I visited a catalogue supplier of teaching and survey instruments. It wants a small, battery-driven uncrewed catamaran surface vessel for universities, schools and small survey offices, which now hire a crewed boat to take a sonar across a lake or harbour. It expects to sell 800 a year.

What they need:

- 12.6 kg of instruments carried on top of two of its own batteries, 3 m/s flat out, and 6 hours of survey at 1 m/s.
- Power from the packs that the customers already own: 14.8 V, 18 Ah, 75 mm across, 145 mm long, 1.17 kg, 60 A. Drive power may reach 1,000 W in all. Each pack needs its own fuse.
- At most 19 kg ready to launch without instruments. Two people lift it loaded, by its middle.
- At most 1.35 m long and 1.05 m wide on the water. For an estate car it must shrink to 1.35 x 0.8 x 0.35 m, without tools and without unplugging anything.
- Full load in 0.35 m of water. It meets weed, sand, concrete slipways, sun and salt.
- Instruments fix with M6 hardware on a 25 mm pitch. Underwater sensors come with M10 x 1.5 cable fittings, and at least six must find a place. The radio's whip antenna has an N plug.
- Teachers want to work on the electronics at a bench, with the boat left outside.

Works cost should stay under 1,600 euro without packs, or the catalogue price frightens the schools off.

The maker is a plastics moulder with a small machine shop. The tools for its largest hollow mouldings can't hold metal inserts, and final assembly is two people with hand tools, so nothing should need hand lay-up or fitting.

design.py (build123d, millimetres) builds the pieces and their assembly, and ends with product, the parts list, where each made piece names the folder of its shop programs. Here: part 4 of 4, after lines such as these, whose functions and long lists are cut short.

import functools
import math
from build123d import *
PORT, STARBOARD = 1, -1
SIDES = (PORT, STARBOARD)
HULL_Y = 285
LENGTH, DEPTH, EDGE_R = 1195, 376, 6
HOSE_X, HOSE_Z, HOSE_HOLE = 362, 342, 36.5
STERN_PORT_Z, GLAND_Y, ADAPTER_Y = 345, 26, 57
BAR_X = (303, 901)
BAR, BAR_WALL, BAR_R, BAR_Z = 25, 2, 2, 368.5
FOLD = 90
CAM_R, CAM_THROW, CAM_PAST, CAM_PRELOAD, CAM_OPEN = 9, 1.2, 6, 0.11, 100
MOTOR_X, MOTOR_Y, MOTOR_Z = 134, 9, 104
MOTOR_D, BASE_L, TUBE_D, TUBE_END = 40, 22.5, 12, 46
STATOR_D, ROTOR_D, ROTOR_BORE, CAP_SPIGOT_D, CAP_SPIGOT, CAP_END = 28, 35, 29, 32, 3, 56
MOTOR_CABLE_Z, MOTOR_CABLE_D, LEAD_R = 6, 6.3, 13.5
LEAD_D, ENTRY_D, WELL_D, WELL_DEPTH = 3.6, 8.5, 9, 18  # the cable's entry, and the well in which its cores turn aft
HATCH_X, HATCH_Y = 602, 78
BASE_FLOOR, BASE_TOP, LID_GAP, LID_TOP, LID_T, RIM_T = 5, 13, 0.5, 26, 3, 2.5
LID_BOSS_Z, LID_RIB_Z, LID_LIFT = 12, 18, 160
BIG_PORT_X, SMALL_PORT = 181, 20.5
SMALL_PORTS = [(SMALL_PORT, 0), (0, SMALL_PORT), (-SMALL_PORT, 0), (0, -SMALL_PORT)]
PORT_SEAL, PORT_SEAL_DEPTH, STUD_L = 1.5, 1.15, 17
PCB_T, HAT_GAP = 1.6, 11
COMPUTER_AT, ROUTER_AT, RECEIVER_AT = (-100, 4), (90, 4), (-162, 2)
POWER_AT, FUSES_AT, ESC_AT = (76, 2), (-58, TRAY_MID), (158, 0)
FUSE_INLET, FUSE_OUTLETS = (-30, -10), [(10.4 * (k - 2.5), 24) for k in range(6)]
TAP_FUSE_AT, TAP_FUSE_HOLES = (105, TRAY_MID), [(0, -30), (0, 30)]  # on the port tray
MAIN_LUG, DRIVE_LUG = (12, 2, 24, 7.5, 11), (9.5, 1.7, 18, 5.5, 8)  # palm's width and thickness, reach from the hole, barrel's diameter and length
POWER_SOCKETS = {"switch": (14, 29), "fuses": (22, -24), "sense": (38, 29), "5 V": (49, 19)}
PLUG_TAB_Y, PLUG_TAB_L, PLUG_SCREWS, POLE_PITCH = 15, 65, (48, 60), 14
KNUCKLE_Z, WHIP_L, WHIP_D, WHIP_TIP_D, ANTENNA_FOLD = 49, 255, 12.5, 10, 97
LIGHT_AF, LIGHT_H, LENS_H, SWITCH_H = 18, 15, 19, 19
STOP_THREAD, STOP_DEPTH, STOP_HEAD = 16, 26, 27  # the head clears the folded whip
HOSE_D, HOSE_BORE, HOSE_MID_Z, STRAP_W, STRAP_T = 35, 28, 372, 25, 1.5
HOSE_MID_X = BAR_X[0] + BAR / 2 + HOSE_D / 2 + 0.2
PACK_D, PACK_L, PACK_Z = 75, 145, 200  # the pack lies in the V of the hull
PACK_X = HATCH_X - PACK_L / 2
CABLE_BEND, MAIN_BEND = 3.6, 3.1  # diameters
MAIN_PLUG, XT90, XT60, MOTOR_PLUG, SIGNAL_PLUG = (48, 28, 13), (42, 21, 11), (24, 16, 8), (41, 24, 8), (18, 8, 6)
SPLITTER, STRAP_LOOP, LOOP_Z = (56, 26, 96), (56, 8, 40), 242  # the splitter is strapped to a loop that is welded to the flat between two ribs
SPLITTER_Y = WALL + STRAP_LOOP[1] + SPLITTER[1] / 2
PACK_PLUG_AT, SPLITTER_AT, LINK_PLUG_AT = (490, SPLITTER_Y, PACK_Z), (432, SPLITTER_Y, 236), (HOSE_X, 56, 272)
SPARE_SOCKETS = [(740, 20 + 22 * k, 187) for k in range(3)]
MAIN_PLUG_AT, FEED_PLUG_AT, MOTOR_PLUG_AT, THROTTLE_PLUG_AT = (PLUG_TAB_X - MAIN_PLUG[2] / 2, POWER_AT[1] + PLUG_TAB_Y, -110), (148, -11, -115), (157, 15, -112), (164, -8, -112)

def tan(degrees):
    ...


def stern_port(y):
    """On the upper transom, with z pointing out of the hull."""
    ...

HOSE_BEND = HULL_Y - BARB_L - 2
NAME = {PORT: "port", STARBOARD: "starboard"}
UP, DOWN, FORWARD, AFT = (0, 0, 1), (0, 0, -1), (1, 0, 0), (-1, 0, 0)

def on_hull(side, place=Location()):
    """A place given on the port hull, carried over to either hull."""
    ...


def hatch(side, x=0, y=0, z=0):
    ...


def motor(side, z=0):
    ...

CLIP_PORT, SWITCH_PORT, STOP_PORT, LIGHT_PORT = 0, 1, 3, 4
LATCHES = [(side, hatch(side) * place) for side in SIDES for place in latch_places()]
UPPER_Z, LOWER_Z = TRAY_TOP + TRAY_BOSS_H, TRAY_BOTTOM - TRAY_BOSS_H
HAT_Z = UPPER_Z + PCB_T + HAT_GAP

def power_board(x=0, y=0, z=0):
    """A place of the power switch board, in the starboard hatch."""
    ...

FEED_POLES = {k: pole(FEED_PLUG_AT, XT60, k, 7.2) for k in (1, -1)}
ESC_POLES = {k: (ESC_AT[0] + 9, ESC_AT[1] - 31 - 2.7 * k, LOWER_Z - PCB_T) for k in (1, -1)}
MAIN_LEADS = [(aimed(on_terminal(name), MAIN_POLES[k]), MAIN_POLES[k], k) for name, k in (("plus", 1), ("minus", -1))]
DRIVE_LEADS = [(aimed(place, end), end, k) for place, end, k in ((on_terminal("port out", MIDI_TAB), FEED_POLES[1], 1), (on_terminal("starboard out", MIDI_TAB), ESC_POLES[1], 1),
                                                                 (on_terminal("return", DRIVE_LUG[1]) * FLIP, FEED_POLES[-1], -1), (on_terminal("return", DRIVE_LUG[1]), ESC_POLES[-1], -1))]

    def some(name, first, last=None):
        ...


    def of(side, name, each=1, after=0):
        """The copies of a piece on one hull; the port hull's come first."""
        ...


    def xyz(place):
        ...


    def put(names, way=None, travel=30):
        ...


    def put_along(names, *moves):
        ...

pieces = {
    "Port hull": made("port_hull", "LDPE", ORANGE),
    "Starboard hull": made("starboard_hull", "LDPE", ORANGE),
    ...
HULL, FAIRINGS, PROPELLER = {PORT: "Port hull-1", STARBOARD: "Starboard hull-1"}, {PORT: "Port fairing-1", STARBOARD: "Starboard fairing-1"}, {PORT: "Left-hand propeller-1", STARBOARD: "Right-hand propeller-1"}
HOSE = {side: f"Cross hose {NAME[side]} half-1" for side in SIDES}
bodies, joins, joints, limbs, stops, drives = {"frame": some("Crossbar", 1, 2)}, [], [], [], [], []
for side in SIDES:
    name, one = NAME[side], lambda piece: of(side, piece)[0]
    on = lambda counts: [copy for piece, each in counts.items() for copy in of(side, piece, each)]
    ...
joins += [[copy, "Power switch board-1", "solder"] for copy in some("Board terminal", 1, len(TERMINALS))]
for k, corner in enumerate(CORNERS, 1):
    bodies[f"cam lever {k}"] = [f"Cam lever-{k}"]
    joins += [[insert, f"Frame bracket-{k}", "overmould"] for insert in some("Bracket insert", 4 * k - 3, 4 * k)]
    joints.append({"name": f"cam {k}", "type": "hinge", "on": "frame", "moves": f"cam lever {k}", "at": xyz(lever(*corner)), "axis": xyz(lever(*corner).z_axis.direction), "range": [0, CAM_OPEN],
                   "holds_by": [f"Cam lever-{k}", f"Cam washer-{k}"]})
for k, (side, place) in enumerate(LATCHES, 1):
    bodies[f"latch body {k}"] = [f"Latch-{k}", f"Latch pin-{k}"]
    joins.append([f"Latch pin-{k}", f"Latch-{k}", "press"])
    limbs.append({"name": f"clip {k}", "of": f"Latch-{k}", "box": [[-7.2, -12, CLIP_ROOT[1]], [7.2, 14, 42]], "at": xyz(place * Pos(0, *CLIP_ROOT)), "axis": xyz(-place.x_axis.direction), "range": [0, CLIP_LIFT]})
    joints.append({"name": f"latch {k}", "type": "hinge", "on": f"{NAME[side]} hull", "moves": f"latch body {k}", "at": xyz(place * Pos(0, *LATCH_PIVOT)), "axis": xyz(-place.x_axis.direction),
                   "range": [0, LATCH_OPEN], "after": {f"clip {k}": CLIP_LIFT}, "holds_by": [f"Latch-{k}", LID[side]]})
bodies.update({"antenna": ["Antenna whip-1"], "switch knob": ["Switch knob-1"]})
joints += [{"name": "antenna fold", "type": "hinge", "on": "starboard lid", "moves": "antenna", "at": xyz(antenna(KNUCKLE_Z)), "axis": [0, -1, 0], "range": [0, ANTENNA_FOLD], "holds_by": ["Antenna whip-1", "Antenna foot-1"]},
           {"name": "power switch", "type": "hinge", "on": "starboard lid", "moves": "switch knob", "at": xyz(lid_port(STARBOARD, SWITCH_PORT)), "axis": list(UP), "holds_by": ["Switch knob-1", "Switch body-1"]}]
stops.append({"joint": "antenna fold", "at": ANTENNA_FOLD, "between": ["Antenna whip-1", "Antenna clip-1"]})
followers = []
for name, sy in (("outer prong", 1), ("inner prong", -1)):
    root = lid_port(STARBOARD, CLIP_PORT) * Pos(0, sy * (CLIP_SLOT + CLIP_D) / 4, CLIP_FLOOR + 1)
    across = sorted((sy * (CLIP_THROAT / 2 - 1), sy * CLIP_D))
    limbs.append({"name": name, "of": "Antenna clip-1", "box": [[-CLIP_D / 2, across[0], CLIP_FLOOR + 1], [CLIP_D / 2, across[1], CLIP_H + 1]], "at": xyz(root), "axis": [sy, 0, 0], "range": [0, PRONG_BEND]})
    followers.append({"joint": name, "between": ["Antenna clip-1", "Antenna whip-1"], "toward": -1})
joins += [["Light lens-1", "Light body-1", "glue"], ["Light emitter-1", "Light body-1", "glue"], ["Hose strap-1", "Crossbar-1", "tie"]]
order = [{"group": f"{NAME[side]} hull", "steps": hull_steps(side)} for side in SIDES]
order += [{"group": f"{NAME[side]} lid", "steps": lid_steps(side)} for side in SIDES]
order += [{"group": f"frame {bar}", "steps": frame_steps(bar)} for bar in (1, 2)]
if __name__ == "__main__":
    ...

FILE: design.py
    order.append({"group": "hose", "steps": [put(list(HOSE.values()))] + [put(of(side, piece), (0, side, 0), 50) for piece in ("Hose clamp", "Hose barb", "Barb O-ring") for side in SIDES]})
    order += [put("@port hull"), put("@hose", (0, -1, 0)), put("@starboard hull", (0, -1, 0), 40), put(["@frame 1", "@frame 2"], UP, 80), put(some("Deck screw", 1, 8), UP), {"put": ["Hose strap-1"], "in_place": "tied"}]
    for side in SIDES:
        plugs = zip(of(side, "Splitter") + of(side, "Battery plug", 2) + of(side, "Spare battery socket", 3), [SPLITTER_AT, PACK_PLUG_AT, LINK_PLUG_AT, *SPARE_SOCKETS])
        order.append(put_along(of(side, "Barb nut"), (0, side * 65, 0), (0, 0, -15), (200, 0, 0), (0, 0, 110)))
        order.append(put_along(of(side, "Strap loop"), (0, side * 65, 0), (170, 0, 0), (0, 0, 200)))
        order += [put_along([copy], (0, 0, DEPTH - 66 - z), (HATCH_X - x, side * (HATCH_Y - y), 0), (0, 0, 150)) for copy, (x, y, z) in plugs]
        order += [{"put": of(side, "Splitter strap"), "in_place": "tied"}, put_along(of(side, "Battery strip"), (0, side * 25, 75), (0, 0, 200)),
                  put_along(of(side, "Battery"), (0, side * 35, 60), (0, 0, 200)), put(f"@{NAME[side]} lid", UP, LID_LIFT), put(of(side, "Latch", 6), UP, 50)]
    order += [put(f"Latch pin-{k}", place.x_axis.direction) for k, (_, place) in enumerate(LATCHES, 1)]

    def in_hull(side, *points):
        return [(f"{NAME[side]} hull", on_hull(side, Pos(point)).position) for point in points]

    def in_lid(side, *points):
        return [(f"{NAME[side]} lid", hatch(side, *point).position) for point in points]

    def bends(d, corners, bend=CABLE_BEND):
        """Straight runs from corner to corner, rounded to the cable's bend radius."""
        ways = [(b - a).normalized() for (_, a), (_, b) in zip(corners, corners[1:])]
        through = [(*corners[0], ways[0])]
        for (body, at), into, out in zip(corners[1:], ways, ways[1:]):
            cut = bend * d * tan(into.get_angle(out) / 2)
            through += [(body, at - into * cut, into), (body, at + out * cut, out)]
        return [[body, xyz(at), xyz(way)] for body, at, way in through + [(*corners[-1], ways[-1])]]

    def cable(d, corners, finish="black rubber", bend=CABLE_BEND):
        return {"d": d, "finish": finish, "through": bends(d, corners, bend)}

    def beside(at, dx=0, dy=0, dz=0):
        return at[0] + dx, at[1] + dy, at[2] + dz

    def level(at, z):
        return at[0], at[1], z

    def socket(board, at):
        """On the face of a board that hangs under the tray."""
        return board[0] + at[0], board[1] - at[1], LOWER_Z - PCB_T

    def top(plug, size):
        return beside(plug, dz=size[0] / 2)

    def from_lug(place, size, end):
        """Out of a lug's barrel, and round one bend to its far end."""
        start = tuple((place * Pos(size[2], 0, size[3] / 2)).position)
        return in_lid(STARBOARD, start, level(end, start[2]), end)

    def from_lid(side, plug, size, dy=0):
        """Down from a plug that hangs under the cover; the bend below it is in the hull."""
        end = beside(plug, 0, dy, 1 - size[0] / 2)
        x, y, _ = hatch(side, *end).position
        return in_lid(side, end), (x, side * y - HULL_Y)

    def lid_lead(side, plug, size, z, *route, dy=0):
        start, under = from_lid(side, plug, size, dy)
        return start + in_hull(side, level(under, z), *route)

    def cross_cable(d, dx, dz, routes, finish="black rubber"):
        """Through the hose; a route leads to the place opposite its barb."""
        ends = [(route + in_hull(side, (HOSE_X + dx, HOSE_BEND - HULL_Y, HOSE_Z + dz)))[::side] for side, route in zip(SIDES, routes)]
        middle = ["frame", [round(HOSE_MID_X + dx, 3), 0, HOSE_MID_Z + dz], [0, -1, 0]]
        return {"d": d, "finish": finish, "through": bends(d, ends[0]) + [middle] + bends(d, ends[1])}

    def motor_cable(side):
        gland = lambda z: tuple((stern_port(GLAND_Y) * Pos(0, 0, z)).position)
        start, (x, y) = from_lid(side, MOTOR_PLUG_AT, MOTOR_PLUG)
        back = [(x + 110, y, 240), (x + 55, y, 220)] if side == PORT else [(x + 110, y + 28, 255), (x - 70, y + 28, 258), (x - 70, y, 220)]  # round the main plug
        loop = [(265, 14, 296), (470, 14, 296), (520, 16, 262), (x + 110, 16, 262), *back, (x, y, 220)]
        return cable(MOTOR_CABLE_D, in_hull(side, PHASE_JOINT, level(PHASE_JOINT, 175), (54, 12, 175), (78, 12, 280), gland(42), gland(-75), *loop) + start)

    RED, WHITE, BLUE, DARK = "#b3201c rubber", "#e6e6e6 rubber", "#1c3f94 rubber", "black rubber"
    POLES = {1: RED, -1: DARK}
    ESC_TAP, ESC_PHASES, ESC_SIGNAL = [socket(ESC_AT, at) for at in ((-9, 29.5), (-9, -29.5), (9, -29.5))]
    POWER = {name: tuple(power_board(*at, PCB_T).position) for name, at in POWER_SOCKETS.items()}
    FUSES_IN, ROUTER_FUSE = socket(FUSES_AT, FUSE_INLET), socket(FUSES_AT, FUSE_OUTLETS[2])
    TAP_IN, TAP_OUT = socket(TAP_FUSE_AT, (0, -18)), socket(TAP_FUSE_AT, (0, 18))
    HAT_PLUGS = [(COMPUTER_AT[0] + x, COMPUTER_AT[1] + y, HAT_Z + PCB_T + 5) for x, y in ((14, 22), (0, 22), (27, -6), (-14, 22))]

    SERVO_RAIL = [(COMPUTER_AT[0] + x, COMPUTER_AT[1] - 21, HAT_Z + PCB_T + 8.5) for x in (-12, 10)]
    BOARD_TOP, PHASE_JOINT, RECEIVER_PLUG = UPPER_Z + PCB_T, (MOTOR_X - MOTOR_CABLE_Z, MOTOR_Y, MOTOR_Z + LEAD_R), (RECEIVER_AT[0] - 11, RECEIVER_AT[1] + 8)
    LINK_Z, FEED_Z, THROTTLE_X = HOSE_Z - 5.5, HOSE_Z + 5.5, HOSE_X + 8

    # Rails. Battery, 14.8 V (12 to 26), 120 A: each pack on 6 mm2 behind a 60 A fuse in its splitter; the link through the hose, 2 x 6 mm2, behind 80 A at either end;
    # the main feed, 16 mm2, through the 150 A fuse in the starboard splitter and the 150 A main plug to two lugs on the power switch board. Power leads are silicone, and their pairs lie side by side.
    # Switched bus, 14.8 V, each branch fused at the power switch board: the starboard speed controller, 32 A, and the port feed, 42 A, each on 6 mm2 and lugs behind a bolt-down 50 A fuse;
    # the starboard fuse board, 10 A, on 1.5 mm2 and an XT30 behind a 15 A blade; the converter behind a 5 A blade. The port fuse board is tapped off its speed controller by 4 mm2 and the 15 A tap fuse.
    # The router takes 0.4 A from a 2 A fuse.
    # The packs' balance leads run with the link through the hose, and are not drawn
    # Motors: three phases each from the speed controller in the same hull, throttled by the autopilot's outputs 1 and 3. They have no encoder and no brake.
    # A motor comes with its gland on the cable and its contacts crimped; the cable reaches well out of the hatch, where they click into the plug.
    # The main plug is screwed to the heat sink; the other plugs hang on their leads. A splitter is unstrapped to change its fuses; the port one's main way stands empty.
    # The twist switch and the stop button, in series, work the main transistors, and so either cuts both drives. Current and voltage go to the autopilot's analogue inputs.
    cables = [cross_cable(10, 0, LINK_Z - HOSE_Z, [in_hull(side, top(LINK_PLUG_AT, XT90), level(LINK_PLUG_AT, LINK_Z)) for side in SIDES]),
              cross_cable(10, 0, FEED_Z - HOSE_Z, [lid_lead(PORT, FEED_PLUG_AT, XT60, 212, (700, 100, 212), (HOSE_X, 90, 225), (HOSE_X, 90, FEED_Z)),
                                                   lid_lead(STARBOARD, FEED_PLUG_AT, XT60, 212, (400, 76, 212), (280, 76, 250), (280, 76, FEED_Z), (HOSE_X, 76, FEED_Z))]),
              cross_cable(4, THROTTLE_X - HOSE_X, 0, [lid_lead(PORT, THROTTLE_PLUG_AT, SIGNAL_PLUG, 236, (735, 118, 240), (THROTTLE_X, 108, 250), (THROTTLE_X, 108, HOSE_Z)),
                                                      lid_lead(STARBOARD, THROTTLE_PLUG_AT, SIGNAL_PLUG, 236, (290, 100, 255), (290, 100, HOSE_Z), (THROTTLE_X, 100, HOSE_Z))], WHITE)]
    for side in SIDES:
        for k, colour in POLES.items():
            cables += [cable(5, in_hull(side, (PACK_X, SPLITTER_Y + 5.5 * k, PACK_Z), beside(PACK_PLUG_AT, XT90[0] / 2, 5.5 * k)), colour),
                       cable(5, in_hull(side, beside(PACK_PLUG_AT, -XT90[0] / 2, 5.5 * k), level(beside(SPLITTER_AT, SPLITTER[0] / 2, 5.5 * k), PACK_Z)), colour)]
        for at, (dx, y, z) in zip(SPARE_SOCKETS, ((-10, 12, 132), (0, 18, 141), (10, 26, 149))):  # beneath the pack
            tap = beside(SPLITTER_AT, dx, 0, -SPLITTER[2] / 2)
            cables.append(cable(7, in_hull(side, tap, beside(tap, dz=-8), (tap[0] + 12, y, z), (at[0] - 70, y, z), beside(at, -30), beside(at, -XT90[0] / 4))))
        cables += [cable(10, in_hull(side, level(beside(SPLITTER_AT, -SPLITTER[0] / 2, 7), PACK_Z), level(LINK_PLUG_AT, PACK_Z), beside(LINK_PLUG_AT, dz=-XT90[0] / 2))), motor_cable(side),
                   cable(LEAD_D, in_hull(side, PHASE_JOINT, beside(PHASE_JOINT, MOTOR_CABLE_Z - BASE_L))),  # the stator's leads, in the potting
                   cable(MOTOR_CABLE_D, in_lid(side, top(MOTOR_PLUG_AT, MOTOR_PLUG), level(MOTOR_PLUG_AT, -82), level(ESC_PHASES, -56), ESC_PHASES))]
    cables += [cable(7.5, from_lug(place, MAIN_LUG, end), POLES[k], MAIN_BEND) for place, end, k in MAIN_LEADS]
    cables += [cable(5, from_lug(place, DRIVE_LUG, end), POLES[k]) for place, end, k in DRIVE_LEADS]
    for k, colour in POLES.items():
        feed, inlet, tap = FEED_POLES[-k], ESC_POLES[k], level(beside(SPLITTER_AT, -SPLITTER[0] / 2, -7), 217 + 5 * k)
        cables += [cable(7.5, lid_lead(STARBOARD, MAIN_PLUG_AT, MAIN_PLUG, 206 + 4 * k, (400, 86, 203 + 4 * k), (250, 72, tap[2]), (250, *tap[1:]), tap, dy=-k * POLE_PITCH / 2), colour, MAIN_BEND),  # main feed
                   cable(5, in_lid(PORT, feed, level(feed, -88), level(inlet, -58), inlet), colour),
                   cable(4, in_lid(PORT, beside(ESC_TAP, 2.2 * k), level(beside(ESC_TAP, 2.2 * k), -69), level(beside(TAP_IN, 2.2 * k), -69), beside(TAP_IN, 2.2 * k)), colour)]
    cables += [cable(4, in_lid(PORT, top(THROTTLE_PLUG_AT, SIGNAL_PLUG), level(THROTTLE_PLUG_AT, -80), level(ESC_SIGNAL, -56), ESC_SIGNAL), WHITE),
               cable(5.5, in_lid(PORT, TAP_OUT, level(TAP_OUT, -79), (-10, -12, -79), level(FUSES_IN, -79), FUSES_IN), RED)]
    cables += [cable(d, in_lid(STARBOARD, *points), colour) for d, colour, points in (
        (5.5, RED, [POWER["fuses"], level(POWER["fuses"], -84), (-20, -12, -84), level(FUSES_IN, -84), FUSES_IN]),  # fuse board
        (3.5, RED, [POWER["5 V"], level(POWER["5 V"], -78), (8, -13, -78), (8, -13, 5), (-30, 12, 5), level(HAT_PLUGS[0], 5), HAT_PLUGS[0]]),  # computer and autopilot
        (3, WHITE, [POWER["sense"], level(POWER["sense"], -71), (8, 32, -71), (8, 32, -8), (-30, 17, -8), (-50, 4, 3), level(HAT_PLUGS[2], 3), HAT_PLUGS[2]]),  # current and voltage
        (3, DARK, [(*SMALL_PORTS[SWITCH_PORT], LID_TOP - STUD_L), (0, 23, -78), (25, 28, -78), level(POWER["switch"], -78), POWER["switch"]]),  # twist switch
        (3, DARK, [(0, 17.2, LID_TOP - STUD_L), (0, 17.2, -13), (0, -14.5, -13), (0, -14.5, LID_TOP - STOP_DEPTH)]),  # stop button, in series with the twist switch
        (3.5, RED, [ROUTER_FUSE, level(ROUTER_FUSE, -74), (-9, -19, -74), (-9, -19, -4), (66, -16, -4), (66, -16, BOARD_TOP)]),  # router
        (5, BLUE, [(-46.5, 22, BOARD_TOP + 7), (-25, 22, BOARD_TOP + 7), (5, 4, BOARD_TOP + 7), (42.5, 4, BOARD_TOP + 7)]),  # Ethernet
        (3, WHITE, [level(RECEIVER_PLUG, BOARD_TOP + 4), level(RECEIVER_PLUG, 3), level(HAT_PLUGS[3], 3), HAT_PLUGS[3]]),  # satellite receiver
        (2.8, DARK, [(-BIG_PORT_X, 0, LID_TOP - 22), (-BIG_PORT_X, 0, -7), (-80, -8, -2), (130, 4, -2), (130, 4, BOARD_TOP + 6)]),  # antenna
        (3, DARK, [(BIG_PORT_X, 0, LID_TOP + LIGHT_H - 4), (BIG_PORT_X, 0, -4), (100, 18, 6), (20, 29, 6), (-70, 32, 6), level(HAT_PLUGS[1], 6), HAT_PLUGS[1]]),  # light
        (4, WHITE, [top(THROTTLE_PLUG_AT, SIGNAL_PLUG), level(THROTTLE_PLUG_AT, -82), (144, 1, -84), (100, -3, -84), (30, 31, -84), (-8, 30, -84), (-8, 30, 9.5), (-45, -6, 9.5), level(SERVO_RAIL[1], 9.5), SERVO_RAIL[1]]),  # port throttle
        (3, WHITE, [SERVO_RAIL[0], level(SERVO_RAIL[0], 7), (-75, -24, 7), (-40, -24, 7), (2, -24, -12), (2, -24, -73), (30, -30, -75), (120, -28, -75), (160, -20, -70), level(ESC_SIGNAL, -70), ESC_SIGNAL]))]  # starboard throttle
    product = {
        "name": "BlueBoat uncrewed catamaran", "yearly": 800, "pieces": pieces, "bodies": bodies, "joins": joins, "joints": joints, "limbs": limbs, "followers": followers, "stops": stops, "drives": drives,
        "slings": [[HOSE[side], "frame", f"{NAME[side]} hull"] for side in SIDES], "cables": cables, "order": order, "balances": True,
        "tools": [{"on": "Crossbar-2", "at": [sum(BAR_X) / 2, 0, BAR_Z], "payload_kg": 12.6}],  # 15 kg, less the two packs; it spans both bars, over the centre of buoyancy
        "carries": [{"on": some("Crossbar", 1, 2), "newtons": 150}],
        "show": [{"move": {"power switch": 90}, "seconds": 0.4},
                 {"move": {"port propeller": 1080, "starboard propeller": 1080}, "seconds": 1.6, "steady": True},
                 {"move": {"port propeller": 360, "starboard propeller": 1800}, "seconds": 1.1, "steady": True},
                 {"move": {"antenna fold": ANTENNA_FOLD, **{f"cam {k}": CAM_OPEN for k in range(1, 5)}}, "seconds": 1},
                 {"move": {"port fold": FOLD}, "seconds": 1.2}, {"move": {"starboard fold": 72}, "seconds": 1.1}],
        # 14.5 kg empty, and two packs of 1.2 kg. It floats at a draft of 220, and at 273 with the full load
        "spec": {"grams": 16900, "size": [LENGTH, 930, None], "volts": 14.8, "watts": 1000,
                 "loads": [{"on": PROPELLER[STARBOARD], "newtons": 60, "way": list(FORWARD), "at": xyz(motor(STARBOARD, CAP_END))},
                           {"on": "Main plug-1", "newtons": 60, "way": list(DOWN), "at": xyz(hatch(STARBOARD, *MAIN_PLUG_AT))}]},
    }
